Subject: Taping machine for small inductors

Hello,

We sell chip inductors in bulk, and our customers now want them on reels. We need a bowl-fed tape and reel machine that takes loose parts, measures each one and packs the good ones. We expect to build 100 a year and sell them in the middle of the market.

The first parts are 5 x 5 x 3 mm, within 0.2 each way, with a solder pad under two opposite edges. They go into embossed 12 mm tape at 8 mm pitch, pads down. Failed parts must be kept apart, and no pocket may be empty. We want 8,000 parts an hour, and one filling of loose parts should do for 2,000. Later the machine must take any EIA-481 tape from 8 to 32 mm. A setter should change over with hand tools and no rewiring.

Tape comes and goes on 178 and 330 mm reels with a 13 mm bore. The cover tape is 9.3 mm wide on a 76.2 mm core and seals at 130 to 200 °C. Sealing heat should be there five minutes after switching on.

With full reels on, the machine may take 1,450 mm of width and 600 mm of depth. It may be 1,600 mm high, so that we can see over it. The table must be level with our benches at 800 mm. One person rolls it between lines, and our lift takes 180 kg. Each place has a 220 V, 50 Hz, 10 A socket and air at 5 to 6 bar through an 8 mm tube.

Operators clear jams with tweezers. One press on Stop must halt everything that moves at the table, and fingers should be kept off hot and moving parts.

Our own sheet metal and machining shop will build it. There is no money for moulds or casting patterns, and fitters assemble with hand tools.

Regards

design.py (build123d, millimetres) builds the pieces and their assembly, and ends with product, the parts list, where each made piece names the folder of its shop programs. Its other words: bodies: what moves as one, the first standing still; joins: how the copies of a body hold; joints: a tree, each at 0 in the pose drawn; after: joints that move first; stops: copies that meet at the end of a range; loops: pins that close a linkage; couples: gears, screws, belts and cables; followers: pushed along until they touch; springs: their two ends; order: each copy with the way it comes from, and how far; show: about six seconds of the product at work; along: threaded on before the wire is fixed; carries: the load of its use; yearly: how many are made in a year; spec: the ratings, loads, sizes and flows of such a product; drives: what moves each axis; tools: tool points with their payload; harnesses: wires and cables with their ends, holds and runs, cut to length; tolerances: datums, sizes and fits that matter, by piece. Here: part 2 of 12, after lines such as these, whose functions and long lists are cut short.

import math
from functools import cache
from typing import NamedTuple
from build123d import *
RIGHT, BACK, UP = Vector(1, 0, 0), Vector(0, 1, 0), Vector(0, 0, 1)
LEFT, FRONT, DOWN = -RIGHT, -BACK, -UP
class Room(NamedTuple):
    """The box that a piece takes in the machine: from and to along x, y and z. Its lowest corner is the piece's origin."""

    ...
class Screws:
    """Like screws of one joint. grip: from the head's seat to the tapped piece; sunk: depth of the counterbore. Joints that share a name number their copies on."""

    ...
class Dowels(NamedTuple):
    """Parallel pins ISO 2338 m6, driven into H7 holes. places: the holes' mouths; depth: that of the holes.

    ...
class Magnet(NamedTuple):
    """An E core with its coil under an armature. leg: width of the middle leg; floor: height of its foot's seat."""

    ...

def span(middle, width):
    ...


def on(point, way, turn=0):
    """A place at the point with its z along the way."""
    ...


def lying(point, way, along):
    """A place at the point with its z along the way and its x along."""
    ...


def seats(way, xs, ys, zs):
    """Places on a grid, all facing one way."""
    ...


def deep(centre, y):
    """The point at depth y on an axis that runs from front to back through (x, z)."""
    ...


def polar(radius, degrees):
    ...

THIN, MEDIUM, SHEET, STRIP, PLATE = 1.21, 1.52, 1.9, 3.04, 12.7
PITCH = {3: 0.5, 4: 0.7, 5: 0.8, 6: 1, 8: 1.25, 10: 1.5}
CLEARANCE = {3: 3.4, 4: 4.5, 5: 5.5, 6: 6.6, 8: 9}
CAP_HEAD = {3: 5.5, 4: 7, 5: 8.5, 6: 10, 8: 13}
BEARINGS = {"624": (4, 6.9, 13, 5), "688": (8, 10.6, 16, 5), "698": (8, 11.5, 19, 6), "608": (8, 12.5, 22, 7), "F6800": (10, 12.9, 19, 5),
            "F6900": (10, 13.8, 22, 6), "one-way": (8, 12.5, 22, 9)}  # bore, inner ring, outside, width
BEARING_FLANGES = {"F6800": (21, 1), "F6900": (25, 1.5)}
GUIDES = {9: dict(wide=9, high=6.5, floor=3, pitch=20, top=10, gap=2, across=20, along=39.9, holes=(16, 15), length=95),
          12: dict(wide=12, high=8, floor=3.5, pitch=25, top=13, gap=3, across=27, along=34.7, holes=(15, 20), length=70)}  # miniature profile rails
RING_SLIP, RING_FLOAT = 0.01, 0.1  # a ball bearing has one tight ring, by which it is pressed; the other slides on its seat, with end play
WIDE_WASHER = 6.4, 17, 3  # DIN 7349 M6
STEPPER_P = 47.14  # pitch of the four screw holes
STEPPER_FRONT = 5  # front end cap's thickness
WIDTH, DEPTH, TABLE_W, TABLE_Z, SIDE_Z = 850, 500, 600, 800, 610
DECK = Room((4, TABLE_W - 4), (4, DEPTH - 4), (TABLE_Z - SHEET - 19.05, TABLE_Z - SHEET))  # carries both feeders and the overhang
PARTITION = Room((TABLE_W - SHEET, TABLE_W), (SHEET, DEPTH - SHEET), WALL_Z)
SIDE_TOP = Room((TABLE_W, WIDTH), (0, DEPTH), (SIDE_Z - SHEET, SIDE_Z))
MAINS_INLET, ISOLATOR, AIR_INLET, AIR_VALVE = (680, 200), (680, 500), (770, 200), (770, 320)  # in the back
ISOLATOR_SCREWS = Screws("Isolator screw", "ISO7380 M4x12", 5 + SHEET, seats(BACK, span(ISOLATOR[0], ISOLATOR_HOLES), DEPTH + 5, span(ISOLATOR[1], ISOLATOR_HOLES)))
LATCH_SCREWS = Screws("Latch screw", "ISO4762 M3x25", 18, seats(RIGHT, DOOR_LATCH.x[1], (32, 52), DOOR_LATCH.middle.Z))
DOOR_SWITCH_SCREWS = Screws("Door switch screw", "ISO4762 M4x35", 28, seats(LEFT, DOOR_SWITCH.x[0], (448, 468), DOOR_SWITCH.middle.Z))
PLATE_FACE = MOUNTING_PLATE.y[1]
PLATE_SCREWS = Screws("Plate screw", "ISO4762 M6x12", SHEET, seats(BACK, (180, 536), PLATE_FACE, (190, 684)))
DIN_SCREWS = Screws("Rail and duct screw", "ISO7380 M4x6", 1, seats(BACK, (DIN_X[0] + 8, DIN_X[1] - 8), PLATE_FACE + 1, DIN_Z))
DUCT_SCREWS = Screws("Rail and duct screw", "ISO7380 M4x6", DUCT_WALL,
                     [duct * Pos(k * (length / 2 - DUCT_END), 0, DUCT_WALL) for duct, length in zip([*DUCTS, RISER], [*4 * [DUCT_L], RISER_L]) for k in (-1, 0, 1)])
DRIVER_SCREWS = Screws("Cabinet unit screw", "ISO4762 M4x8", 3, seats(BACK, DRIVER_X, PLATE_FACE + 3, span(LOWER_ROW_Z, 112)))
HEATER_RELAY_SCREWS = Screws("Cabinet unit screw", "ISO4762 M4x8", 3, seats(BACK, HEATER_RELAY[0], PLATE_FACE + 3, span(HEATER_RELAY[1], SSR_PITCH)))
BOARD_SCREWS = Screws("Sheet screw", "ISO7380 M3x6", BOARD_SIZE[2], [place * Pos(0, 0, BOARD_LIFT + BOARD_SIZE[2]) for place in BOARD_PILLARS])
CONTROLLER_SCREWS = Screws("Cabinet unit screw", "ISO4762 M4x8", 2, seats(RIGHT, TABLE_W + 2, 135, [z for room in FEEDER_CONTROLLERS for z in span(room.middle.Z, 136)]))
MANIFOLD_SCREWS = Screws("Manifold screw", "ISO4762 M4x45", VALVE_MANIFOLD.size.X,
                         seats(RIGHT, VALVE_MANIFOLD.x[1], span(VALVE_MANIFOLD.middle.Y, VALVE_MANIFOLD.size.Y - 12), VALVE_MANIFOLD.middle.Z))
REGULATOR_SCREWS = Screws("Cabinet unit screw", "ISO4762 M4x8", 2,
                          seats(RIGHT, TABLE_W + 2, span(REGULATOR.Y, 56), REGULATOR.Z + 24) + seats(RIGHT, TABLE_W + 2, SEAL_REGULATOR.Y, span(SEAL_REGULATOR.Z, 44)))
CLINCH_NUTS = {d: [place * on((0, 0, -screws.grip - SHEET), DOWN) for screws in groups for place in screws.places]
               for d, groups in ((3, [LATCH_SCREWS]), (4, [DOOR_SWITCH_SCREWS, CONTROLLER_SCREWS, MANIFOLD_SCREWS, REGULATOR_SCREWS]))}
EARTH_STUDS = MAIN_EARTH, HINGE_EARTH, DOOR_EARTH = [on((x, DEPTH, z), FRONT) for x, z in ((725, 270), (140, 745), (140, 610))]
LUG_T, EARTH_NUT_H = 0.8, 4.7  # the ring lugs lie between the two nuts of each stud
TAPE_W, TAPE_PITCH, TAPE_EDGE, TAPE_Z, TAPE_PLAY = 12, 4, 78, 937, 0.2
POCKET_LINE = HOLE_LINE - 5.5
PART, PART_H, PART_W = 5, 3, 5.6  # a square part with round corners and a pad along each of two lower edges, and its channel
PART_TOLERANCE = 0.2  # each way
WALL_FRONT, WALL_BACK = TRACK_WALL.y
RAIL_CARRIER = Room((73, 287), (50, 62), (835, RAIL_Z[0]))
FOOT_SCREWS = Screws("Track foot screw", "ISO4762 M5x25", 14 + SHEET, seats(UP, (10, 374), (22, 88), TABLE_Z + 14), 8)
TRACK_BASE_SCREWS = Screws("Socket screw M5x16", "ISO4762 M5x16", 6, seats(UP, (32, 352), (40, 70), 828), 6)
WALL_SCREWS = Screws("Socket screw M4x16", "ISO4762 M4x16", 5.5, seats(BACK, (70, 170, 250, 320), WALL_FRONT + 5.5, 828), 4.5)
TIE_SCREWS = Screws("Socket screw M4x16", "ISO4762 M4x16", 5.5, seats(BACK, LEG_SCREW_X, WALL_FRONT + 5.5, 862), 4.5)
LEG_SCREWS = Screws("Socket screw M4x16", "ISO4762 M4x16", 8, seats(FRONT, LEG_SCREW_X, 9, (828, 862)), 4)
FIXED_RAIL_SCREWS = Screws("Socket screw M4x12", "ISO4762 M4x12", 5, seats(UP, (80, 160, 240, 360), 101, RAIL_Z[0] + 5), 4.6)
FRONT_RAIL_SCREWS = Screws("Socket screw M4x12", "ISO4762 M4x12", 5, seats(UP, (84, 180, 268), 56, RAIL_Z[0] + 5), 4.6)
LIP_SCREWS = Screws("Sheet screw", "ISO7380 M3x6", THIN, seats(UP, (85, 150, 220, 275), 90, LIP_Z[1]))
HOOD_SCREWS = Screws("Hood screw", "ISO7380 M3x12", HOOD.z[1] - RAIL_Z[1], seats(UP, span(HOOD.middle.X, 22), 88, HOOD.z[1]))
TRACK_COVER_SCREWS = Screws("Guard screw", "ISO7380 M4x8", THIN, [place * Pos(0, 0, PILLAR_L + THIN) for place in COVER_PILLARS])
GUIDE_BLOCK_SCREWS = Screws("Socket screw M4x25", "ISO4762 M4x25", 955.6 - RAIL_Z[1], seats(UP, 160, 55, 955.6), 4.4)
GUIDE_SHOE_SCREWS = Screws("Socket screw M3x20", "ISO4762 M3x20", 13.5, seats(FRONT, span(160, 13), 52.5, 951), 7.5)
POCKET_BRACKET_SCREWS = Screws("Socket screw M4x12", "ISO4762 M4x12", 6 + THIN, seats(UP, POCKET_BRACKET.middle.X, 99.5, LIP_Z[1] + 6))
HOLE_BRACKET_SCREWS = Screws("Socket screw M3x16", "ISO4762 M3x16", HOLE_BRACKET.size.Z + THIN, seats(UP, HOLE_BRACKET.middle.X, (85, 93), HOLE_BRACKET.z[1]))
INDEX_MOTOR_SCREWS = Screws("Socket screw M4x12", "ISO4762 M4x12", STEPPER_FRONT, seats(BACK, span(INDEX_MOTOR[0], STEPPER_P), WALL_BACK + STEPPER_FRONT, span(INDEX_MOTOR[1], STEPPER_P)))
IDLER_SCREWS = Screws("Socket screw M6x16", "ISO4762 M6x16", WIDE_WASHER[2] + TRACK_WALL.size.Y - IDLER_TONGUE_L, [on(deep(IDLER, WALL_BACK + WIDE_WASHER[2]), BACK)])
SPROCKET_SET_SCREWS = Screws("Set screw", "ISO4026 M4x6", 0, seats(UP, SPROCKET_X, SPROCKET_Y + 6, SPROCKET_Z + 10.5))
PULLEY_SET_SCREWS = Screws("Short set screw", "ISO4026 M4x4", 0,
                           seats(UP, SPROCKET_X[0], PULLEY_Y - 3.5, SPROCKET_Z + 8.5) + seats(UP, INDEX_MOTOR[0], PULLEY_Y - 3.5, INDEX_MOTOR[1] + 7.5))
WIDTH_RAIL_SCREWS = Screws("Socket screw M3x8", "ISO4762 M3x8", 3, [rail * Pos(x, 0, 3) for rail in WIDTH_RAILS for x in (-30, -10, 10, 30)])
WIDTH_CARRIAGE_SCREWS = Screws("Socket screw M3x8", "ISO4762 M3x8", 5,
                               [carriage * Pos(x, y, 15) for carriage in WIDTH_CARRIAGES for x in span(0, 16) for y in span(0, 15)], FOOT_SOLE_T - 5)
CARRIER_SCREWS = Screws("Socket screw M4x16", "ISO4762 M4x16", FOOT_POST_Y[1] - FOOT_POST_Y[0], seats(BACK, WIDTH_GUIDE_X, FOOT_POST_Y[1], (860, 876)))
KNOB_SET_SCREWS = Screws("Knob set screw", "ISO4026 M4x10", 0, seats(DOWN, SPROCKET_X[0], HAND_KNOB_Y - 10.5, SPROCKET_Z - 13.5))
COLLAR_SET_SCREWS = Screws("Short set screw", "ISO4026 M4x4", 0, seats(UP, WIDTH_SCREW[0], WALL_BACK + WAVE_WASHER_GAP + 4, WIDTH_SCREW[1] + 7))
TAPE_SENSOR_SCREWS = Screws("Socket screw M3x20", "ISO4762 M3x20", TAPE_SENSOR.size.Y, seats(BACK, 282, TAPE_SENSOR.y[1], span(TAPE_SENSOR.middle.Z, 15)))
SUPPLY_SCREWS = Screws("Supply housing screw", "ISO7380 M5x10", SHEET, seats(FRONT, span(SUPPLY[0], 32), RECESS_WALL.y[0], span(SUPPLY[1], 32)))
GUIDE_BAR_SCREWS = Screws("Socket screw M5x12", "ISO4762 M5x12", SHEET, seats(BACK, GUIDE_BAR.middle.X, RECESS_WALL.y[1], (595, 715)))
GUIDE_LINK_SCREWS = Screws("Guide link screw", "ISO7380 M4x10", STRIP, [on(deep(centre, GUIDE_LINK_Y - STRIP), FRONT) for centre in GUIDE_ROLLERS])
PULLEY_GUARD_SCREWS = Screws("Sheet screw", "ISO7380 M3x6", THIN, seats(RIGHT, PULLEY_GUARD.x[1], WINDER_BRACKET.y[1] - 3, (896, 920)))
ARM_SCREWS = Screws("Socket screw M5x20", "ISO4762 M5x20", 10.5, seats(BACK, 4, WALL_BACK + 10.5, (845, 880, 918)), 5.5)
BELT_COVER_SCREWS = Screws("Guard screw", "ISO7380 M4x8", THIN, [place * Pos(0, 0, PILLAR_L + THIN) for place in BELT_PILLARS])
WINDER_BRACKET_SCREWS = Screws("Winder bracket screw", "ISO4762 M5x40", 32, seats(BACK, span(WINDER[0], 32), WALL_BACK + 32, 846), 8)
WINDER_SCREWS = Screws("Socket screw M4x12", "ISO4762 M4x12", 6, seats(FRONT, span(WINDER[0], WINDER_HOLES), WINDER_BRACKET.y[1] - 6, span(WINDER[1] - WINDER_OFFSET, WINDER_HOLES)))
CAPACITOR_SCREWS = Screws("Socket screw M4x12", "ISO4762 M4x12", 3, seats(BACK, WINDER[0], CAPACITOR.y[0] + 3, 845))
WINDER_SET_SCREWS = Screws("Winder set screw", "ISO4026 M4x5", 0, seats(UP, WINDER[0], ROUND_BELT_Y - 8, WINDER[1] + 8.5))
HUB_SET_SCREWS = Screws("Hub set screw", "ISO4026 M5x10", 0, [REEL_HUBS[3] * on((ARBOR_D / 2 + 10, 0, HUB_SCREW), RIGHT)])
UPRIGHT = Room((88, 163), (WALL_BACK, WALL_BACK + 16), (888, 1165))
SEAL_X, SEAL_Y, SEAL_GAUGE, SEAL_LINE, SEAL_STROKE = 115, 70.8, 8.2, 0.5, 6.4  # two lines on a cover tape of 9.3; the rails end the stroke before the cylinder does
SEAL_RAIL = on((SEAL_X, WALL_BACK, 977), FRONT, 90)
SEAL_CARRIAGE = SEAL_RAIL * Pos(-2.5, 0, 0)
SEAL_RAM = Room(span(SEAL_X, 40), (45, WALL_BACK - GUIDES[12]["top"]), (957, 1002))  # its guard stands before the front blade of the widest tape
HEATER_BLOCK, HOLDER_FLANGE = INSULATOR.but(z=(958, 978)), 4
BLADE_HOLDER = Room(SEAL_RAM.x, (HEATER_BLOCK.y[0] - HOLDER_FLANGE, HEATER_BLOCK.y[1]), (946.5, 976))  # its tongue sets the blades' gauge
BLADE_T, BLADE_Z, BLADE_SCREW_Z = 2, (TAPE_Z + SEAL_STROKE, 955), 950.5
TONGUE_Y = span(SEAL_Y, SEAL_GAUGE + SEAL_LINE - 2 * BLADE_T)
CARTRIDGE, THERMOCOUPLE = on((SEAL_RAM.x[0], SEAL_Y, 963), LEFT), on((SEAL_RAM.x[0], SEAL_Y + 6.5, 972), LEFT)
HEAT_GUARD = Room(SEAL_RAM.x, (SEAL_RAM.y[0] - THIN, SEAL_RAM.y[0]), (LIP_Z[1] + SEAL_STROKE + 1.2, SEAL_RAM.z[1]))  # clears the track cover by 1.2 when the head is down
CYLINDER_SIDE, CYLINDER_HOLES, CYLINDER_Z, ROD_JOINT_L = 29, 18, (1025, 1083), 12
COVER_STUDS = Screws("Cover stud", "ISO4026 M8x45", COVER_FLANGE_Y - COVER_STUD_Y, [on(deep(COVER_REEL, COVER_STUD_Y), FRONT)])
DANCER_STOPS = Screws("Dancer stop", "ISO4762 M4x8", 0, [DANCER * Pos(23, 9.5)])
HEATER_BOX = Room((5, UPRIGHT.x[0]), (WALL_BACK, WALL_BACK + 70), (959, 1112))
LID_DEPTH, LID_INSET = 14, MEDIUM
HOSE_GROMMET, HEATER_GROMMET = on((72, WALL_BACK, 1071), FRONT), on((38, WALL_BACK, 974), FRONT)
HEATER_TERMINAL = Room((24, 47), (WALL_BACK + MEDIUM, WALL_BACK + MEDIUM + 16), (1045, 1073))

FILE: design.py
UPRIGHT_SCREWS = Screws("Socket screw M5x20", "ISO4762 M5x20", 10.5, seats(BACK, span(SEAL_X, 33), WALL_BACK + 10.5, (897, 918)), 5.5)
UPRIGHT_DOWELS = Dowels("Upright dowel", 4, 24, UPRIGHT.y[1] - WALL_FRONT, seats(BACK, span(SEAL_X, 33), UPRIGHT.y[1], 907.5), ("Track wall", "Upright"))
SEAL_RAIL_SCREWS = Screws("Profile rail screw", "ISO4762 M3x10", 3.5, [SEAL_RAIL * Pos(x, 0, 3.5) for x in (-25, 0, 25)])
RAM_SCREWS = Screws("Socket screw M3x8", "ISO4762 M3x8", 5, [SEAL_CARRIAGE * Pos(x, y, 18) for x in span(0, 15) for y in span(0, 20)], 1)
HEATER_BLOCK_SCREWS = Screws("Socket screw M4x25", "ISO4762 M4x25", 19, seats(UP, span(SEAL_X, 28), SEAL_Y, 997), 5)
BLADE_SCREWS = Screws("Blade screw", "ISO4762 M3x12", SEAL_GAUGE + SEAL_LINE, seats(FRONT, span(SEAL_X, 24), TONGUE_Y[0] - BLADE_T, BLADE_SCREW_Z))
BLADE_HOLDER_SCREWS = Screws("Socket screw M4x12", "ISO4762 M4x12", HOLDER_FLANGE, seats(FRONT, span(SEAL_X, 14), BLADE_HOLDER.y[0], 970.5))
CARTRIDGE_SET_SCREWS = Screws("Cartridge set screw", "ISO4026 M3x6", 0, seats(FRONT, SEAL_X, SEAL_Y - 9.25, CARTRIDGE.position.Z))
BLOCK_EARTH_SCREWS = Screws("Block earth screw", "ISO4762 M3x6", LUG_T, seats(LEFT, SEAL_RAM.x[0] - LUG_T, SEAL_Y - 6.5, 972))
GUARD_SCREWS = Screws("Socket screw M3x8", "ISO4762 M3x8", THIN, seats(FRONT, span(SEAL_X, 15), HEAT_GUARD.y[0], 996))
CYLINDER_SCREWS = Screws("Socket screw M4x12", "ISO4762 M4x12", 5.5, seats(UP, span(SEAL_X, CYLINDER_HOLES), span(SEAL_Y, CYLINDER_HOLES), CYLINDER_Z[1] + 5.5), 7.5)
CYLINDER_BRACKET_SCREWS = Screws("Socket screw M6x20", "ISO4762 M6x20", 10, seats(FRONT, span(SEAL_X, 35), WALL_BACK - 10, 1111))
COVER_ARM_SCREWS = Screws("Socket screw M4x20", "ISO4762 M4x20", 12, seats(FRONT, 93.5, WALL_BACK + 4, (1128, 1143)), 4)
HEATER_BOX_SCREWS = Screws("Guard screw", "ISO7380 M4x8", MEDIUM, seats(LEFT, HEATER_BOX.x[1] - MEDIUM, WALL_BACK + 9, (975, 1092)))
HEATER_LID_SCREWS = Screws("Sheet screw", "ISO7380 M3x6", MEDIUM, [place for way, x in zip((LEFT, RIGHT), HEATER_BOX.x) for place in seats(way, x, HEATER_BOX.y[1] - 9, (1005, 1072))])
TERMINAL_SCREWS = Screws("Sheet screw", "ISO7380 M3x6", MEDIUM, seats(FRONT, (31, 40), WALL_BACK, HEATER_TERMINAL.middle.Z))
LEAD_ARM_SCREWS = Screws("Sheet screw", "ISO7380 M3x6", THIN, seats(LEFT, SEAL_RAM.x[0] - THIN, SEAL_RAM.y[1] - 3, span(SEAL_CARRIAGE.position.Z, 6)))

# ---------------------------------------------------------------- transfer unit
NOZZLE_X, TRAVERSE, LIFT, OVERTRAVEL, SET_DOWN = 305, 40, 6.4, 1.5, 0.8  # a part takes up SET_DOWN of the sprung nozzle's overtravel
TEST_Y, PICK_Y = POCKET_LINE + TRAVERSE, POCKET_LINE + 2 * TRAVERSE
CAM_Y, CAM_Z, CAM_T, DWELL, DIP = 215, 962, 6, 60, 90  # degrees: each dip of the nozzles is centred on a dwell of the traverse
DIP_LEAD = (DIP - DWELL) / 2
DIPPED = round(LIFT * math.sin(math.pi * DIP_LEAD / DIP) ** 2, 2)  # how far the nozzles have come down when the dwell begins
TRAVERSE_CAM_X, TRAVERSE_CAM_BASE, LIFT_CAM_X, LIFT_CAM_R, CAM_ROLLER_R = 243, 12, 255, 30, 6.5
TRANSFER_FOOT = Room((196, 262), (150, 310), (TABLE_Z, 812))
STAND = Room((221, 237), TRANSFER_FOOT.y, (812, 1026))
MOTOR_HOUSING = Room((185, STAND.x[0]), span(CAM_Y, 56), span(CAM_Z, 56))
CAMSHAFT_X, CAM_STUD, COUPLING_X, COUPLING_L = 207, 13, 195, 25
COUPLING_WINDOW = Room(span(COUPLING_X + COUPLING_L / 2, 23), (CAM_Y, MOTOR_HOUSING.y[1]), span(CAM_Z, 12))  # for the set screws' key
CAM_KEY_W, CAM_KEYWAY_W, CAM_KEYSEAT, CAM_KEYWAY = 3, 3.02, 3.2, 6.4  # parallel key 3 x 3, DIN 6885; floor and roof count from the axis
HOME_SENSOR = on((TRAVERSE_CAM_X - 1.2, CAM_Y - 11, CAM_Z - 41), RIGHT)
LIFT_RAIL = on((STAND.x[1], 290, 988), RIGHT, 90)
LIFT_CARRIAGE = LIFT_RAIL * Pos(4, 0, 0)
LIFT_ARM = Room((STAND.x[1] + GUIDES[12]["top"], 270), (116, 306), (978, 1006))
LIFT_ARM_WEB = LIFT_ARM.x[1] - 6
CAM_ROLLER = on((LIFT_CAM_X + 1, CAM_Y, CAM_Z + LIFT_CAM_R + CAM_ROLLER_R - DIPPED), RIGHT)
TRAVERSE_RAIL = on((LIFT_ARM.x[1], 164, 992), RIGHT)
TRAVERSE_CARRIAGE = TRAVERSE_RAIL * Pos(-TRAVERSE / 2, 0, 0)
NOZZLE_BAR = Room((LIFT_ARM.x[1] + GUIDES[9]["top"], 314), (62, 164), (948, 1006))
NOZZLE_SHELF = NOZZLE_BAR.but(y=(62, 120), z=(964, 978))
PUSHER = Room(span(TRAVERSE_CAM_X + CAM_T / 2, 7), (133, CAM_Y - TRAVERSE_CAM_BASE - TRAVERSE), (CAM_Z - 33, CAM_Z + 39))
PUSHER_BLOCK = Room((PUSHER.x[1], NOZZLE_BAR.x[0]), (133, 143), (948, 972))
TIP_Z = TAPE_Z - SET_DOWN + LIFT - DIPPED
NOZZLES = seats(UP, NOZZLE_X, (POCKET_LINE, TEST_Y), TIP_Z)
NOZZLE_GUIDE, NOZZLE_TOP = (z - TIP_Z for z in NOZZLE_SHELF.z)  # from the tip
NOZZLE_SPRING_L, NOZZLE_PIN_X = 6, -6
NOZZLE_SHOULDER = NOZZLE_GUIDE - NOZZLE_SPRING_L
NOZZLE_BUSHES = [nozzle * Pos(0, 0, z) for z in (NOZZLE_GUIDE, NOZZLE_TOP - 5) for nozzle in NOZZLES]
TIP_L, TIP_STUD = 8, 6.5
TRAVERSE_POSTS = [on((267, 262, LIFT_ARM.z[1]), UP), on((283, 144, NOZZLE_BAR.z[1]), UP)]
TRAVERSE_SPRING = [Vector(post.position.X, post.position.Y, 1016) for post in TRAVERSE_POSTS]
LIFT_POSTS = [on((232, STAND.y[1], 915), BACK), on((255, LIFT_ARM.y[1], 992), BACK)]
LIFT_SPRING = [Vector(post.position.X, 316, post.position.Z) for post in LIFT_POSTS]
NEST_STAND = Room((290, 318), (WALL_BACK, 162), (885, 925))
TEST_NEST = Room((292, 318), (WALL_BACK + 0.3, 130), (NEST_STAND.z[1], TAPE_Z))
PICK_NEST = Room((292, 318), (134, 162), TEST_NEST.z)
NEST_FLOOR, NEST_LEDGE, NEST_SCREW_Y = TAPE_Z - PART_H, 2, (125, 140)
NEST_W, NEST_LEAD, NEST_SILL = PART + PART_TOLERANCE + 0.15, 0.5, 0.8  # the test nest's funnel brings any part within the outline of its pocket
CONTACTS, CONTACT_HEAD, CONTACT_L = seats(UP, span(NOZZLE_X, 3.6), span(TEST_Y, 2.5), NEST_FLOOR), 2, 16
RECEPTACLE_D, RECEPTACLE_HOLE, RECEPTACLE_END = 1.32, 1.35, CONTACT_L + 3
REJECT_JET = on((TEST_NEST.x[0], TEST_Y, NEST_FLOOR + 1.5), LEFT)
REJECT_THROTTLE = lying(REJECT_JET.position + BACK, LEFT, DOWN)
BEAM_RECEIVER = on((NOZZLE_X, PICK_Y, NEST_STAND.z[1] - 12), DOWN)  # a part in the pick nest breaks the beam from the head on the sensor strip
SEPARATOR, SEPARATOR_NOSE, SEPARATOR_STROKE = on((PICK_NEST.x[1], PICK_Y + 5, NEST_FLOOR + 1.5), LEFT), 5.5, 2
REJECT_CHUTE, CHUTE_SLOPE, CHUTE_DROP = Room((318.5, 398), (WALL_BACK, 124), (885, 943)), 30, 12
CHUTE_ROOF = [(REJECT_CHUTE.x[0], REJECT_CHUTE.z[1]), (REJECT_CHUTE.x[0] + 24, REJECT_CHUTE.z[1]), (REJECT_CHUTE.x[1], REJECT_CHUTE.z[0] + 20)]
VALVE_HOUSING = Room((219, 280), (176, 300), (STAND.z[1], 1085))
VALVE_ROOM = Room((219, 266), (176, 294), (1034, 1077))
HOUSING_FRONT = VALVE_HOUSING.but(y=(170, 176))
EJECTORS = [Room((222, VALVE_ROOM.x[1]), (180, 265), span(z, 16)) for z in (1046, 1066)]
EJECTOR_INLETS = [on((room.x[0], 250, room.middle.Z), LEFT) for room in EJECTORS]
VACUUM_BARBS = [on((VALVE_HOUSING.x[1], 192, room.middle.Z), RIGHT) for room in EJECTORS]
SENSOR_STRIP, SENSOR_STRIP_L, SENSOR_STRIP_SCREW = on((NOZZLE_X, PICK_Y, VALVE_HOUSING.z[1] + 8), UP, 140), 96, 54
STAND_SCREWS = Screws("Socket screw M6x20", "ISO4762 M6x20", 5.5, seats(DOWN, STAND.middle.X, (170, 230, 290), TABLE_Z + 6.5), 6.5)
TRANSFER_FOOT_SCREWS = Screws("Socket screw M6x25", "ISO4762 M6x25", 12 + SHEET, seats(UP, (206, 252), (165, 295), TRANSFER_FOOT.z[1]))
STAND_DOWELS = Dowels("Stand dowel", 5, 24, 26, seats(DOWN, STAND.middle.X, span(STAND.middle.Y, 84), TABLE_Z), ("Transfer foot", "Transfer stand"))
TRANSFER_FOOT_DOWELS = Dowels("Transfer foot dowel", 6, 28, TRANSFER_FOOT.z[1] - DECK.z[0], [Pos(x, y, TRANSFER_FOOT.z[1]) for x, y in ((206, 275), (252, 185))],
                              ("Transfer foot", "Deck plate"))
CAM_MOTOR_SCREWS = Screws("Cam motor screw", "ISO4762 M4x50", STEPPER_FRONT + MOTOR_HOUSING.size.X,
                          seats(LEFT, MOTOR_HOUSING.x[0] - STEPPER_FRONT, span(CAM_Y, STEPPER_P), span(CAM_Z, STEPPER_P)))
COUPLING_SET_SCREWS = Screws("Set screw", "ISO4026 M4x6", 0, seats(BACK, (COUPLING_X + 5, COUPLING_X + COUPLING_L - 5), CAM_Y + 9.5, CAM_Z))
LIFT_RAIL_SCREWS = Screws("Profile rail screw", "ISO4762 M3x10", 3.5, [LIFT_RAIL * Pos(x, 0, 3.5) for x in (-25, 0, 25)])
LIFT_ARM_SCREWS = Screws("Socket screw M3x20", "ISO4762 M3x20", 17, [LIFT_CARRIAGE * Pos(x, y, 30) for x in span(0, 15) for y in span(0, 20)], 3)
CAM_ROLLER_SCREWS = Screws("Cam roller screw", "ISO4762 M4x14", 8, [CAM_ROLLER * Rot(180, 0, 0)])
TRAVERSE_RAIL_SCREWS = Screws("Socket screw M3x8", "ISO4762 M3x8", 3, [TRAVERSE_RAIL * Pos(x, 0, 3) for x in (-40, -20, 0, 20, 40)])
NOZZLE_BAR_SCREWS = Screws("Socket screw M3x8", "ISO4762 M3x8", 5, [TRAVERSE_CARRIAGE * Pos(x, y, 15) for x in span(0, 16) for y in span(0, 15)], 1)
PUSHER_SCREWS = Screws("Pusher screw", "ISO4762 M4x40", PUSHER_BLOCK.size.X + 3.5, seats(RIGHT, NOZZLE_BAR.x[0] + 3.5, PUSHER_BLOCK.middle.Y, (954, 966)), 2.5)
NEST_STAND_SCREWS = Screws("Socket screw M4x20", "ISO4762 M4x20", 12, seats(BACK, (295, 313.5), WALL_BACK + 12, 895))
NEST_SCREWS = Screws("Socket screw M3x16", "ISO4762 M3x16", 8.5, seats(UP, span(NOZZLE_X, 16), NEST_SCREW_Y, NEST_STAND.z[1] + 8.5), 3.5)
NEST_STAND_DOWELS = Dowels("Nest stand dowel", 4, 20, 22, [place * Pos(0, -9.5) for place in NEST_STAND_SCREWS.places], ("Track wall", "Nest stand"))
NEST_DOWELS = Dowels("Nest dowel", 3, 20, 24, seats(UP, NOZZLE_X, NEST_SCREW_Y, TAPE_Z))  # each nest also lies against the stand's ledge
NOZZLE_PINS = Dowels("Nozzle pin", 2, 24, NOZZLE_SHELF.size.Z, [nozzle * Pos(NOZZLE_PIN_X, 0, NOZZLE_TOP) for nozzle in NOZZLES])  # they keep the nozzles from turning
CHUTE_SCREWS = Screws("Socket screw M4x20", "ISO4762 M4x20", 13, seats(BACK, (328, 360), WALL_BACK + 13, 892), 5)
CHUTE_LID_SCREWS = Screws("Sheet screw", "ISO7380 M3x6", THIN, seats(UP, (324, 335), REJECT_CHUTE.y[1] - 4.2, REJECT_CHUTE.z[1] + THIN))
VALVE_HOUSING_SCREWS = Screws("Valve housing screw", "ISO7380 M4x16", VALVE_ROOM.z[0] - STAND.z[1], seats(UP, STAND.middle.X, (205, 260), VALVE_ROOM.z[0]))
HOUSING_FRONT_SCREWS = Screws("Socket screw M4x12", "ISO4762 M4x12", 6, seats(FRONT, 273, HOUSING_FRONT.y[0], (1034, 1078)))
EJECTOR_SCREWS = Screws("Ejector screw", "ISO4762 M3x35", 24, seats(LEFT, VALVE_ROOM.x[1] - 24, (205, 235), [room.middle.Z for room in EJECTORS]), 20)
SENSOR_STRIP_SCREWS = Screws("Socket screw M5x20", "ISO4762 M5x20", 8 + STRIP + 1, [SENSOR_STRIP * Pos(SENSOR_STRIP_SCREW, 0, STRIP + 1)])

# ---------------------------------------------------------------- bowl and linear feeder
BOWL_D, BOWL_Z, BOWL_FLOOR, BOWL_RIM, BOWL_HUB = 200, (894, 980), 902, 4, 10.4
BOWL_FLANK = [(87, 2), (BOWL_D / 2, 36)]  # radius and height of the outer cone's ends
# The track leans outward, so the parts ride its wall. Its first half turn lies level, sunk in the floor; the next climbs out of a reel's worth of parts
SPIRAL_R, SPIRAL_STEP, SPIRAL_W, SPIRAL_Z, SPIRAL_BANK = 92.8, 5.5, 12.8, BOWL_FLOOR - 2, 6  # the step is that of half a turn
OUTLET_Z, OUTLET_L, OUTLET_W, SINGLE_FILE = NEST_FLOOR + 0.6, 28, 6, 2.9  # on the bank the largest part spans 5.5, and what stays on a ledge 5.8 at most
SPIRAL_LEVELS = SPIRAL_Z, SPIRAL_Z, 918, 926, OUTLET_Z  # at each half turn
BOWL_WELL, BOWL_LEDGE, BOWL_CONE = SPIRAL_R - 4 * SPIRAL_STEP, OUTLET_Z + 5, [(12, BOWL_HUB), (56, BOWL_FLOOR - BOWL_Z[0])]
SPIRAL_ROOM = BOWL_LEDGE - SPIRAL_Z + 3
BOWL_WINDOW = Room((-BOWL_D / 2, 11 - SPIRAL_R), (-BOWL_D / 2, -OUTLET_L), (-5, BOWL_LEDGE - BOWL_Z[0] + 3))  # the linear rail reaches in here
OUTLET_RELIEF = Room((-SPIRAL_R, SPIRAL_W - SPIRAL_R), (-OUTLET_L - 6, 0), (BOWL_LEDGE - BOWL_Z[0], BOWL_Z[1] - BOWL_Z[0]))  # lets the cutter past the rim
# Sorting: on a scallop's ledge only one row of parts that lie square stays up. A fibre looks up through the first ledge beside the wall, where a part that lies
# right shows a bright pad from end to end. One that is upside down or crosswise shows its dark body, and a jet in the wall blows it back into the bowl.
# The second scallop ends at the outlet's mouth: no wall closes in on the parts, and what is skewed or crowded out there slides back.
SCALLOP_TURNS, SCALLOP_ARC, SCALLOP_BRINK, SCALLOP_W = (82, 164), 16, 2, 11
SORT_Z = sum(SPIRAL_LEVELS[3:]) / 2 - BOWL_Z[0]
SORT_EYE, SORT_SPOT_D = 9.5, 9
SORT_FIBRE, SORT_JET = on((0, SPIRAL_R - 0.7, SORT_Z - SORT_EYE), DOWN), on((0, BOWL_D / 2 - 0.3, SORT_Z + PART_H / 2), BACK)
SORT_HOLES = [(SORT_FIBRE, 1.2, 6.5, 24), (SORT_JET, 0.8, 3.5, 1)]  # place, opening, length of the M3 thread, depth of the spot face
HALF_TURNS = [(Pos(SPIRAL_STEP * (1 - k % 2), 0, low - BOWL_Z[0]) * Rot(0, 0, 180 * (1 - k % 2)), SPIRAL_R - SPIRAL_STEP * (3 - k), high - low)
              for k, (low, high) in enumerate(zip(SPIRAL_LEVELS, SPIRAL_LEVELS[1:]))]  # start, radius of the wall, rise
BOWL = Pos(NOZZLE_X - PART_W / 2 + SPIRAL_R, 375, 0)
MOUNT_D, MOUNT_H, MOUNT_STUD, MOUNT_ROOM = 20, 15, 8, 23
# Each feeder's buffers stand on a sole plate. Jack screws set its height and level, and its wide holes let it shift 2 each way
SOLE_Z, SOLE_HOLE, SOLE_EDGE, JACK_SPAN, BOWL_SOLE_D, BOWL_SOLE_R = (TABLE_Z + 2, TABLE_Z + 2 + 7.94), 10.2, 11, 30, 160, 97
JACK_PAD_D, JACK_PAD_T = 16, 2.66  # the jack screws stand on hardened pads, which lie on the bare deck plate in holes of the table's skin
FEEDER_BASE_Z, BOWL_BASE_D = (TABLE_Z + MOUNT_H, 850), 170
CARRIER_Z, BOWL_CARRIER_D = (888, 906), 164
BOWL_DROP = CARRIER_Z[1] - BOWL_Z[0]  # the bowl's leaves, magnet and carrier stand so much lower than the linear feeder's
LEAF_W, LEAF_SPAN, LEAF_HOLES, LEAF_LEAN, LEAF_Z, CLAMP_W = 24, 62, 12, 20, 869, 12
BANK_R, BANK_TURNS, LEAF_SEAT, BOWL_SWING, FEEDER_THROW = 67, (-80, 40, 160), LEAF_W / 2 + 3, 0.2, 0.2  # both feeders are tuned a little above 100 Hz
BANKS = [Rot(0, 0, turn) * Pos(BANK_R, 0, LEAF_Z - BOWL_DROP) * Rot(LEAF_LEAN - 90, 0, 0) for turn in BANK_TURNS]
LEAF_ROOT_Z = round(LEAF_Z - BOWL_DROP - polar((LEAF_SPAN - CLAMP_W) / 2, LEAF_LEAN)[0], 1)
LEAF_RELIEF = Room((BANK_R - LEAF_SEAT, BOWL_D / 2), (-4, 20), (LEAF_ROOT_Z, FEEDER_BASE_Z[1]))  # the leaves are free above their lower clamps
BOWL_MOUNTS = [Pos(*polar(65, turn)) for turn in (0, 120, 240)]
FEEDER_LEAF_Y = (186, 296)
FEEDER_LEAVES = [Pos(NOZZLE_X, y, LEAF_Z) * Rot(turn - LEAF_LEAN, 0, 0) for y, turn in zip(FEEDER_LEAF_Y, (90, -90))]
FEEDER_BASE = Room(span(NOZZLE_X, 70), (166, 289), FEEDER_BASE_Z)
FEEDER_BAR = Room(span(NOZZLE_X, LEAF_W), (193, 310), (CARRIER_Z[0], 924))
FEEDER_RAIL = Room(span(NOZZLE_X, 22), (PICK_NEST.y[1] + 0.5, BOWL.position.Y - OUTLET_L - 0.7), (FEEDER_BAR.z[1], TAPE_Z + 0.6))
RAIL_FLOOR, RAIL_MOUTH, RAIL_FLARE = (OUTLET_Z + NEST_FLOOR) / 2, 7.2, 12  # the parts step down at each joint, into a flared mouth
RAIL_STRIP = FEEDER_RAIL.but(y=(FEEDER_RAIL.y[0], 306), z=(FEEDER_RAIL.z[1], FEEDER_RAIL.z[1] + THIN))
MOUNTS = [BOWL * place * Pos(0, 0, SOLE_Z[1]) for place in BOWL_MOUNTS] + seats(UP, span(NOZZLE_X, 41), (195, 261), SOLE_Z[1])
FEEDER_SOLE = Room(FEEDER_BASE.x, (145, 313), SOLE_Z)
SOLE_POINTS = ([BOWL * Rot(0, 0, turn) * Pos(BOWL_SOLE_R, 0, SOLE_Z[1]) for turn in BANK_TURNS]
               + [on((NOZZLE_X, y, SOLE_Z[1]), UP, 90) for y in span(FEEDER_SOLE.middle.Y, FEEDER_SOLE.size.Y - 2 * SOLE_EDGE)])
JACK_PADS = [place * Pos(0, y, DECK.z[1] - SOLE_Z[1]) for place in SOLE_POINTS for y in span(0, JACK_SPAN)]
MAGNETS = BOWL_MAGNET, FEEDER_MAGNET = [Magnet("Bowl", BOWL * Pos(0, 0, -BOWL_DROP), 22, 30, FEEDER_BASE_Z[1] - 15), Magnet("Feeder", Pos(NOZZLE_X, 240, 0) * Rot(0, 0, 90), 18, 20, FEEDER_BASE_Z[1])]
MAGNET_FOOT_T, ARMATURE_T, MAGNET_GAP = 4.76, 7.94, 0.64
MAGNET_RECESS = FEEDER_BASE_Z[1] - BOWL_MAGNET.floor + BOWL_DROP
COIL_AIR = 2  # widens the core's windows: 2.8 of air and 3.5 of creepage from winding to core, for 230 V to IEC 60664-1
POLE_Z = CARRIER_Z[0] - ARMATURE_T - MAGNET_GAP
RIM_BLOCKS = [BOWL * Rot(0, 0, turn) * Pos(BOWL_D / 2, 0, BOWL_Z[1]) for turn in (5, 175, -85)]
JET_SEAT, WIPER_SEAT = Pos(-10, 0, 6), Pos(-17, 0, 6)
JET_TUBES = [place * JET_SEAT for place in RIM_BLOCKS[:2]]  # over the row of parts; they blow along it and keep it moving
SHROUD_Z, SHROUD_SEAM, SHROUD_GAP = (820, BOWL_Z[0] - 2), 135, 2  # the seam's place and width are in degrees
COIL_LEAD_Z, COIL_GROMMET_D = POLE_Z - 9, 12
FEEDER_GUARD = Room((FEEDER_BAR.x[1] + 3, FEEDER_BASE.x[1] + THIN), span(236, 100), (828, 893))
FEEDER_GUARDS = [Pos(NOZZLE_X, FEEDER_GUARD.middle.Y, FEEDER_GUARD.z[0]) * Rot(0, 0, turn) for turn in (0, 180)]
COIL_GROMMETS = [BOWL * on((0, BOWL_BASE_D / 2 + THIN, FEEDER_BASE_Z[1] + 9), BACK), on((FEEDER_GUARD.x[1], FEEDER_GUARD.middle.Y, COIL_LEAD_Z), RIGHT)]
QUEUE_BRACKET, QUEUE_LEG, QUEUE_T = Room((NOZZLE_X - 7, 381), span(258, PLATE), (TABLE_Z, 953)), (347, 357), 7
QUEUE_FIBRE = on((NOZZLE_X, QUEUE_BRACKET.middle.Y, QUEUE_BRACKET.z[1]), UP)  # stops the bowl while the rail is full
QUEUE_LEAD = on((12, 0, 5), RIGHT)
SHROUD_SCREWS = Screws("Guard screw", "ISO7380 M4x8", THIN, [BOWL * Rot(0, 0, turn + 70) * on((BOWL_BASE_D / 2 + THIN, 0, 829), RIGHT) for turn in BANK_TURNS])
FEEDER_GUARD_SCREWS = Screws("Guard screw", "ISO7380 M4x8", THIN, [guard * on((FEEDER_GUARD.x[1] - NOZZLE_X, y, 10), RIGHT) for guard in FEEDER_GUARDS for y in span(0, 28)])
QUEUE_BRACKET_SCREWS = Screws("Socket screw M4x16", "ISO4762 M4x16", QUEUE_T + SHEET, seats(UP, (364, 375), QUEUE_BRACKET.middle.Y, TABLE_Z + QUEUE_T))
# Both feeders stand on rubber, so each has a strap to the deck plate
BOWL_EARTH_SCREWS = Screws("Earth screw", "ISO4762 M4x10", LUG_T + THIN, [BOWL * Rot(0, 0, 120) * on((BOWL_BASE_D / 2 + THIN + LUG_T, 0, 829), RIGHT)])
FEEDER_EARTH_SCREWS = Screws("Earth screw", "ISO4762 M4x10", LUG_T, [lying((FEEDER_BASE.x[1] + LUG_T, 213, 821.5), RIGHT, FRONT)])
DECK_EARTH_SCREWS = Screws("Earth screw", "ISO4762 M4x10", LUG_T + SHEET, [lying((x, y, TABLE_Z + LUG_T), UP, way) for x, y, way in ((255, 420, RIGHT), (358, 125, BACK))])
MOUNT_SCREWS = Screws("Socket screw M6x16", "ISO4762 M6x16", 11, [place * Pos(0, 0, MOUNT_H + 11) for place in MOUNTS], FEEDER_BASE_Z[1] - SOLE_Z[1] - MOUNT_H - 11)
SOLE_SCREWS = Screws("Socket screw M6x25", "ISO4762 M6x25", SOLE_Z[1] + WIDE_WASHER[2] - DECK.z[1], [place * Pos(0, 0, WIDE_WASHER[2]) for place in SOLE_POINTS])
JACK_SCREWS = Screws("Jack screw", "ISO4026 M6x10", 0, [pad * Pos(0, 0, JACK_PAD_T + 10) for pad in JACK_PADS])
LEAF_GRID = [Pos(x, y) for y in span(0, LEAF_SPAN) for x in span(0, LEAF_HOLES)]
BANK_SCREWS = Screws("Socket screw M5x20", "ISO4762 M5x20", 2 * (MEDIUM + STRIP), [BOWL * bank * hole * Pos(0, 0, 2 * (MEDIUM + STRIP)) for bank in BANKS for hole in LEAF_GRID])
FEEDER_LEAF_SCREWS = Screws("Socket screw M5x16", "ISO4762 M5x16", MEDIUM + STRIP, [leaf * hole * Pos(0, 0, MEDIUM + STRIP) for leaf in FEEDER_LEAVES for hole in LEAF_GRID])
MAGNET_SCREWS = Screws("Socket screw M5x12", "ISO4762 M5x12", MAGNET_FOOT_T,
                       [magnet.place * Pos(x, 0, magnet.floor + MAGNET_FOOT_T) for magnet in MAGNETS for x in span(0, 3 * magnet.leg + 16)])
ARMATURE_SCREWS = Screws("Socket screw M4x16", "ISO4762 M4x16", 10, [magnet.place * Pos(x, 0, CARRIER_Z[0] + 10) for magnet in MAGNETS for x in span(0, 36)], 26)
BOWL_SCREWS = Screws("Bowl bolt", "ISO4762 M8x25", BOWL_HUB + 1.6, [BOWL * Pos(0, 0, BOWL_Z[0] + BOWL_HUB + 1.6)])
FEEDER_RAIL_SCREWS = Screws("Socket screw M3x20", "ISO4762 M3x20", FEEDER_RAIL.size.Z + THIN, seats(UP, span(NOZZLE_X, 14), (235, 285), RAIL_STRIP.z[1]))
RIM_SET_SCREWS = Screws("Set screw", "ISO4026 M4x6", 0, [place * on((6, 0, -4), RIGHT) for place in RIM_BLOCKS])
WIPER = RIM_BLOCKS[2] * WIPER_SEAT

# The wiper's blade slants from the wall right across the track, 3.5 to 4.3 over it: parts on edge or on top of others are led off
WIPER_BLADE, WIPER_ARC, WIPER_H, WIPER_THREAD = BOWL * Pos(SPIRAL_STEP, 0, sum(SPIRAL_LEVELS[2:4]) / 2 + 3.8) * Rot(0, 0, -92), 18, 13, 7
WIPER_DROP = WIPER.position.Z - WIPER_BLADE.position.Z - WIPER_H
WIPER_STUD = (-WIPER_DROP - WIPER_THREAD, 60 - WIPER_DROP - WIPER_THREAD)
JET_POST = Room(span(455, 22.225), (245, 245 + PLATE), (TABLE_Z, 990))
JET_MANIFOLD = Room((437, 475), (227, JET_POST.y[0]), (918, 960))
JET_WAYS, JET_GALLERY_Y, JET_RISER_Y, NEEDLE_CHAMBER, NEEDLE_SEAT_D = ((443, 953), (455, 953), (467, 939)), 240, 234, 9, 1.2  # two rim jets, and the sorting jet
NEEDLE_VALVES = [on(deep(way, JET_MANIFOLD.y[0]), FRONT) for way in JET_WAYS]
JET_OUTLETS = seats(UP, [x for x, _ in JET_WAYS], JET_RISER_Y, JET_MANIFOLD.z[1])
JET_INLETS = [on((JET_MANIFOLD.x[1], JET_GALLERY_Y, z), RIGHT, -25) for _, z in JET_WAYS[::2]]
PRESSURE_SWITCH = Room(span(454, 30), (222, JET_POST.y[0]), (886, 916))
SWITCH_INLET = lying((PRESSURE_SWITCH.x[1], PRESSURE_SWITCH.middle.Y, PRESSURE_SWITCH.middle.Z), RIGHT, DOWN)
AMPLIFIER = Room((JET_POST.x[1], JET_POST.x[1] + 28), (240, 272), (964, 988))  # smaller than a bank of five amplifiers as sold (about 50 x 32 x 70)
JET_POST_SCREWS = Screws("Jet post screw", "ISO4762 M5x30", TABLE_Z - DECK.z[0], seats(DOWN, span(JET_POST.middle.X, 12), JET_POST.middle.Y, DECK.z[0]))
JET_MANIFOLD_SCREWS = Screws("Socket screw M4x25", "ISO4762 M4x25", 18, seats(FRONT, span(JET_POST.middle.X, 12), JET_MANIFOLD.y[0], 926))
PRESSURE_SWITCH_SCREWS = Screws("Socket screw M3x16", "ISO4762 M3x16", PLATE, seats(BACK, JET_POST.middle.X, JET_POST.y[1], span(PRESSURE_SWITCH.middle.Z, 20)))
AMPLIFIER_SCREWS = Screws("Amplifier screw", "ISO4762 M3x35", AMPLIFIER.size.X, seats(RIGHT, AMPLIFIER.x[1], JET_POST.middle.Y, span(AMPLIFIER.middle.Z, 14)))
BIN = Room((378, 506), (97, 217), (TABLE_Z, 866))

# ---------------------------------------------------------------- operator panel and meter
COLUMN_D, COLUMN, COLUMN_TOP, COLUMN_FOOT_H = 15.875, (134, 173), 1323, 26
PANEL_ROD_X, PANEL_Y, PANEL_Z, PANEL_TILT = (91, 165), 192, 1295, 15
PANEL = Pos(0, PANEL_Y, PANEL_Z) * Rot(-PANEL_TILT, 0, 0)  # the box's y and z count from its rod, square to its face
PANEL_BOX = Room((-178, PANEL_ROD_X[0]), (-42, 28), (-101, 61))
PANEL_LID = Room((PANEL_BOX.x[0] + LID_INSET + 0.6, PANEL_BOX.x[1] - LID_INSET),
                 (PANEL_BOX.y[1] - LID_DEPTH, PANEL_BOX.y[1]), span(PANEL_BOX.middle.Z, PANEL_BOX.size.Z - 2 * LID_INSET))
SCREEN, SCREEN_BEZEL, SCREEN_CUT = on((-64, PANEL_BOX.y[0], -19), FRONT), (214, 148), (192, 138)
BUTTONS, BUTTON_D = seats(FRONT, 66, PANEL_BOX.y[0], (14, -18, -56)), 16
PANEL_GROMMET = on((PANEL_ROD_X[0], -4, 38), RIGHT)
CROSS_CLAMP, CLAMP_SLIT = Room(span(COLUMN[0], 23), (152, 213), span(PANEL_Z, 24)), 2
COLUMN_FOOT_SCREWS = Screws("Socket screw M5x20", "ISO4762 M5x20", 8 + SHEET, seats(UP, span(COLUMN[0], 31), span(COLUMN[1], 31), TABLE_Z + 8))
COLUMN_SET_SCREWS = Screws("Column set screw", "ISO4026 M6x8", 0, seats(BACK, COLUMN[0], COLUMN[1] + COLUMN_D / 2 + 7.5, TABLE_Z + 19))
CROSS_CLAMP_SCREWS = Screws("Socket screw M5x16", "ISO4762 M5x16", 7.5, [on((CROSS_CLAMP.x[1] - 5, 158.5, PANEL_Z), RIGHT), on((COLUMN[0], 206.5, CROSS_CLAMP.z[1] - 5.5), UP)], 5.5)
PANEL_FLANGE_SCREWS = Screws("Panel flange screw", "ISO7380 M4x6", MEDIUM, seats(LEFT, PANEL_ROD_X[0] - MEDIUM, span(0, 18), span(0, 32)))
PANEL_SET_SCREWS = Screws("Panel set screw", "ISO4026 M5x6", 0, seats(BACK, PANEL_ROD_X[0] + 10.5, COLUMN_D / 2 + 5.5, 0))
PANEL_LID_SCREWS = Screws("Panel lid screw", "ISO7380 M3x6", MEDIUM, [place for way, z in zip((DOWN, UP), PANEL_BOX.z) for place in seats(way, (-140, 50), PANEL_BOX.y[1] - 9, z)]
                          + seats(RIGHT, PANEL_BOX.x[1], PANEL_BOX.y[1] - 9, span(0, 56)))  # the last two tie the wall that carries the box to the lid
METER_SIZE, METER_TILT, METER_FRONT_FOOT = (226, 250, 90), 4, 27
METER = Pos(724, 88, SIDE_Z)
METER_FACE = Pos(0, 0, METER_FRONT_FOOT) * Rot(-METER_TILT, 0, 0)
METER_INLET, METER_HANDLER = [METER_FACE * on((x, METER_SIZE[1], z), BACK) for x, z in ((20, 55), (-55, 45))]
METER_SOCKETS = [METER_FACE * place for place in seats(FRONT, (30, 52, 74, 96), 0, 15)]

# ---------------------------------------------------------------- tie mounts: the piece that each sticks on, and its place
TIE_MOUNTS = {name: (piece, lying(point, way, along)) for piece, way, mounts in [
    ("Deck plate", DOWN, {**{f"{bundle} {k}": ((x, y, DECK.z[0]), RIGHT) for bundle, y in (("air", 345), ("test", 290)) for k, x in enumerate((190, 305, 420, 530), 1)},
                          "motors": ((131, 245, DECK.z[0]), BACK), "cord": ((566, 375, DECK.z[0]), BACK), "fan 1": ((70, 345, DECK.z[0]), BACK), "fan 2": ((85, 415, DECK.z[0]), BACK)}),
    ("Partition", LEFT, {"bowl lead": ((PARTITION.x[0], 425, 560), UP), "feeder lead": ((PARTITION.x[0], 400, 560), UP), "signals 1": ((PARTITION.x[0], 330, 650), BACK)}),
    ("Rear shell", RIGHT, {"table mains": ((SHEET, 296, 728), UP)}),
    ("Rear shell", FRONT, {"inlet": ((MAINS_INLET[0], DEPTH - SHEET, 360), UP), "earth": ((MAIN_EARTH.position.X, DEPTH - SHEET, 440), UP)}),
    ("Side top", DOWN, {"mains": ((700, 380, SIDE_TOP.z[0]), BACK)}),
    ("Mounting plate", BACK, {**{f"motors {k}": ((180, PLATE_FACE, z), UP) for k, z in enumerate((640, 510, 380), 1)},
                              **{f"signals {k}": ((569, PLATE_FACE, z), UP) for k, z in enumerate((580, 420, 260), 2)}}),
    ("Table top", UP, {"feeder": ((452, 292, TABLE_Z), RIGHT + BACK), "bowl": ((478, 480, TABLE_Z), RIGHT * 2 + FRONT),
                       "hole fibre": ((362, 185, TABLE_Z), BACK), "jet signals": ((520, 325, TABLE_Z), BACK), "jet air": ((555, 325, TABLE_Z), BACK)}),
    ("Rail carrier", FRONT, {"pockets": ((268, RAIL_CARRIER.y[0], 869), LEFT)}),
    ("Track wall", BACK, {"fibres": ((212, WALL_BACK, 880), RIGHT + DOWN), "reject air": ((246, WALL_BACK, 896), LEFT)}),
    ("Upright", BACK, {name: ((x, UPRIGHT.y[1], z), UP) for name, x, z in (("dancer", 132, 1090), ("reed", 132, 990), ("dancer low", 110, 950))}),
    ("Transfer stand", LEFT, {"stand": ((STAND.x[0], 262, 890), UP), "tape": ((STAND.x[0], 205, 855), BACK)}),
    ("Heater box", UP, {"heater": ((HEATER_GROMMET.position.X, WALL_BACK + 24, HEATER_BOX.z[0] + MEDIUM), BACK)}),
    ("Rear door", FRONT, {f"door {k}": ((95, DEPTH - SHEET, z), UP) for k, z in enumerate((530, 400), 1)}),
] for name, (point, along) in mounts.items()}
TIES = [place for _, place in TIE_MOUNTS.values()]
DOWELS = {"Track wall": [UPRIGHT_DOWELS, NEST_STAND_DOWELS], "Nest stand": [NEST_DOWELS],
          "Transfer stand": [STAND_DOWELS], "Deck plate": [TRANSFER_FOOT_DOWELS], "Nozzle bar": [NOZZLE_PINS]}


# ================================================================ features
def about(origin):
    """Lets a piece be drawn by its sizes in the machine while it is built round its own origin."""
    return Locations(-(origin.corner if isinstance(origin, Room) else Vector(origin)))


def at(room):
    return Pos(room.corner)


def outline(plane, points):
    """A sketch through the points; a third number rounds that corner."""
    with BuildSketch(plane) as sketch:
        Polygon(*[point[:2] for point in points], align=None)
        for point in points:
            if len(point) > 2 and point[2]:
                fillet(sketch.vertices().sort_by_distance((*point[:2], 0))[0], point[2])
    return sketch.sketch


def prism(axis, ends, points, mode=Mode.ADD):
    """Extrudes an outline along x, y or z; its points give the two other coordinates."""
    plane, way = {"x": (Plane.YZ.offset(ends[0]), RIGHT), "y": (Plane.XZ.offset(-ends[0]), BACK), "z": (Plane.XY.offset(ends[0]), UP)}[axis]
    add(extrude(outline(plane, points), ends[1] - ends[0], dir=way, mode=Mode.PRIVATE), mode=mode)


def block(room, axis="z", radius=0, mode=Mode.ADD):
    """Fills a room; the edges along the axis get the radius."""
    (u0, u1), (v0, v1) = (ends for name, ends in zip("xyz", room) if name != axis)
    prism(axis, getattr(room, axis), [(u0, v0, radius), (u1, v0, radius), (u1, v1, radius), (u0, v1, radius)], mode)


def pocket(room, axis="z", radius=0):
    block(room, axis, radius, Mode.SUBTRACT)


def slab(width, height, ends, radius=0, mode=Mode.ADD):
    """A rectangle about the z axis, extruded between two heights."""
    block(Room(span(0, width), span(0, height), ends), "z", radius, mode)


def disc(d, ends, mode=Mode.ADD):
    with Locations((0, 0, sum(ends) / 2)):
        Cylinder(d / 2, ends[1] - ends[0], mode=mode)


def bore(d, ends):
    disc(d, ends, Mode.SUBTRACT)


def hexagon(flats, ends, mode=Mode.ADD):
    prism("z", ends, [polar(flats / math.sqrt(3), 60 * k) for k in range(6)], mode)


def revolved(points, mode=Mode.ADD):
    """Revolves an outline of (radius, z) about z."""
    add(revolve(outline(Plane.XZ, points), Axis.Z, mode=Mode.PRIVATE), mode=mode)


def stepped(start, steps, edge=0.5):
    """A turned piece along z from start, by steps of (diameter, z at its end), chamfered at both ends."""
    points, z = [], start
    for d, end in steps:
        points += [(d / 2, z), (d / 2, end)]
        z = end
    first, last = points[0][0], points[-1][0]
    revolved([(0, start), (first - edge, start), (first, start + edge), *points[1:-1], (last, z - edge), (last - edge, z), (0, z)])


def folded(axis, ends, points, thickness):
    """Sheet that is folded along the axis. The metal lies left of the line through the points; bends have one thickness as inner radius."""
    line = [Vector(*point) for point in points]
    ways = [(b - a).normalized() for a, b in zip(line, line[1:])]
    near, far = [], []
    for point, before, after in zip(line, ways[:1] + ways, ways + ways[-1:]):
        shift = UP.cross(before + after) * (thickness / (1 + before.dot(after)))
        turn = before.cross(after).Z
        radii = (0, 0) if abs(turn) < 1e-6 else (2 * thickness, thickness) if turn > 0 else (thickness, 2 * thickness)
        near.append((point.X, point.Y, radii[0]))
        far.append((point.X + shift.X, point.Y + shift.Y, radii[1]))
    prism(axis, ends, near + far[::-1])


def tray(room, face, thickness):
    """Sheet with four folded edges and lapped corners that fills the room; its closed side looks toward face."""
    width, depth, bend = room.size.X, abs(room.size.dot(face)), 2 * thickness
    height = room.size.Y if abs(face.Z) else room.size.Z
    with Locations(on(room.middle + face * depth / 2, -face)):
        folded("y", span(0, height - 2 * bend), [(-width / 2, depth), (-width / 2, 0), (width / 2, 0), (width / 2, depth)], thickness)
        folded("x", span(0, width - 2 * bend), [(-height / 2, depth), (-height / 2, 0), (height / 2, 0), (height / 2, depth)], thickness)
        with GridLocations(width - thickness, 0, 2, 1):
            slab(thickness, height - 2 * thickness - 0.4, (bend, depth))
        with GridLocations(0, height - thickness, 1, 2):
            slab(width, thickness, (bend, depth))


def long_edges(sheet, thickness=SHEET):
    """The long cut edges of a sheet, on both its sides."""
    cuts = sheet.faces().filter_by(GeomType.PLANE).filter_by(lambda face: face.area < thickness * face.outer_wire().length / 2)
    return cuts.edges().filter_by(GeomType.LINE).filter_by(lambda edge: edge.length > 10 * thickness)


def tray_edges(sheet, thickness=SHEET):
    """A tray's long cut edges, without those inside its lapped corners."""
    box = sheet.part.bounding_box()

    def outside(edge):
        return any(abs(off) > size / 2 - 0.01 for off, size in zip(edge.center() - box.center(), box.size))

    return long_edges(sheet, thickness).filter_by(lambda edge: edge.length > min(box.size) or outside(edge))


def holes(d, depth, *places):
    """Holes that go into the work from places on its face."""
    with Locations(*places):
        bore(d, (-depth, 0))


def bearing_seats(bearing, *places, fit=RING_SLIP, deeper=0):
    _, _, outside, width = BEARINGS[bearing]
    holes(outside + fit, width + deeper, *places)


def flanged_seats(bearing, length, *places):
    """One bore right through, with recesses for the bearings' flanges."""
    flange, thick = BEARING_FLANGES[bearing]
    holes(BEARINGS[bearing][2] + RING_SLIP, length, places[0])
    holes(flange + 0.5, thick + RING_FLOAT, *places)


def threads(d, depth, *places):
    """Blind tapped holes; the tap drill goes two pitches deeper."""
    with Locations(*places):
        bore(d, (-depth, 0))
        bore(d - PITCH[d], (-depth - 2 * PITCH[d], -depth))


def cleared(*groups):
    """Clearance holes and counterbores for screws."""
    for screws in groups:
        with Locations(*screws.places):
            bore(CLEARANCE[screws.d], (-screws.grip, 0))
            if screws.sunk:
                bore(CAP_HEAD[screws.d] + 1, (0, screws.sunk))


def tapped(*groups, through=0):
    """Tapped holes for screws: blind, or through that thickness."""
    for screws in groups:
        mouths = [place * Pos(0, 0, -screws.grip) for place in screws.places]
        if through:
            holes(screws.d, through, *mouths)
        else:
            threads(screws.d, math.ceil(screws.length - screws.grip + 1.5 * PITCH[screws.d]), *mouths)


def reamed(*groups):
    for dowels in groups:
        holes(dowels.d, dowels.depth, *dowels.places)


def cross_hole(d, z, radius, turn=0):
    """A hole from the outside of a turned piece to its axis."""
    holes(d, radius, Rot(0, 0, turn) * on((radius, 0, z), RIGHT))


def flat(d, ends, turn=0):
    """A flat for a set screw, 0.5 deep."""
    with Locations(Rot(0, 0, turn)):
        pocket(Room((d / 2 - 0.5, d), span(0, d), ends))


def belt_line(wheels, offset=0):
    """The closed line round wheels (u, v, radius), taken anticlockwise; a negative radius runs on the belt's back."""
    wheels = [(Vector(u, v), radius + offset) for u, v, radius in wheels]
    runs = []
    for (a, ra), (b, rb) in zip(wheels, wheels[1:] + wheels[:1]):
        way = (b - a).normalized().rotate(Axis.Z, math.degrees(math.asin((ra - rb) / (b - a).length)))
        runs.append((a + way.cross(UP) * ra, b + way.cross(UP) * rb, way))
    with BuildLine() as line:
        for (start, end, way), following in zip(runs, runs[1:] + runs[:1]):
            Line(start, end)
            TangentArc(end, following[0], tangent=way)
    return line.wire()
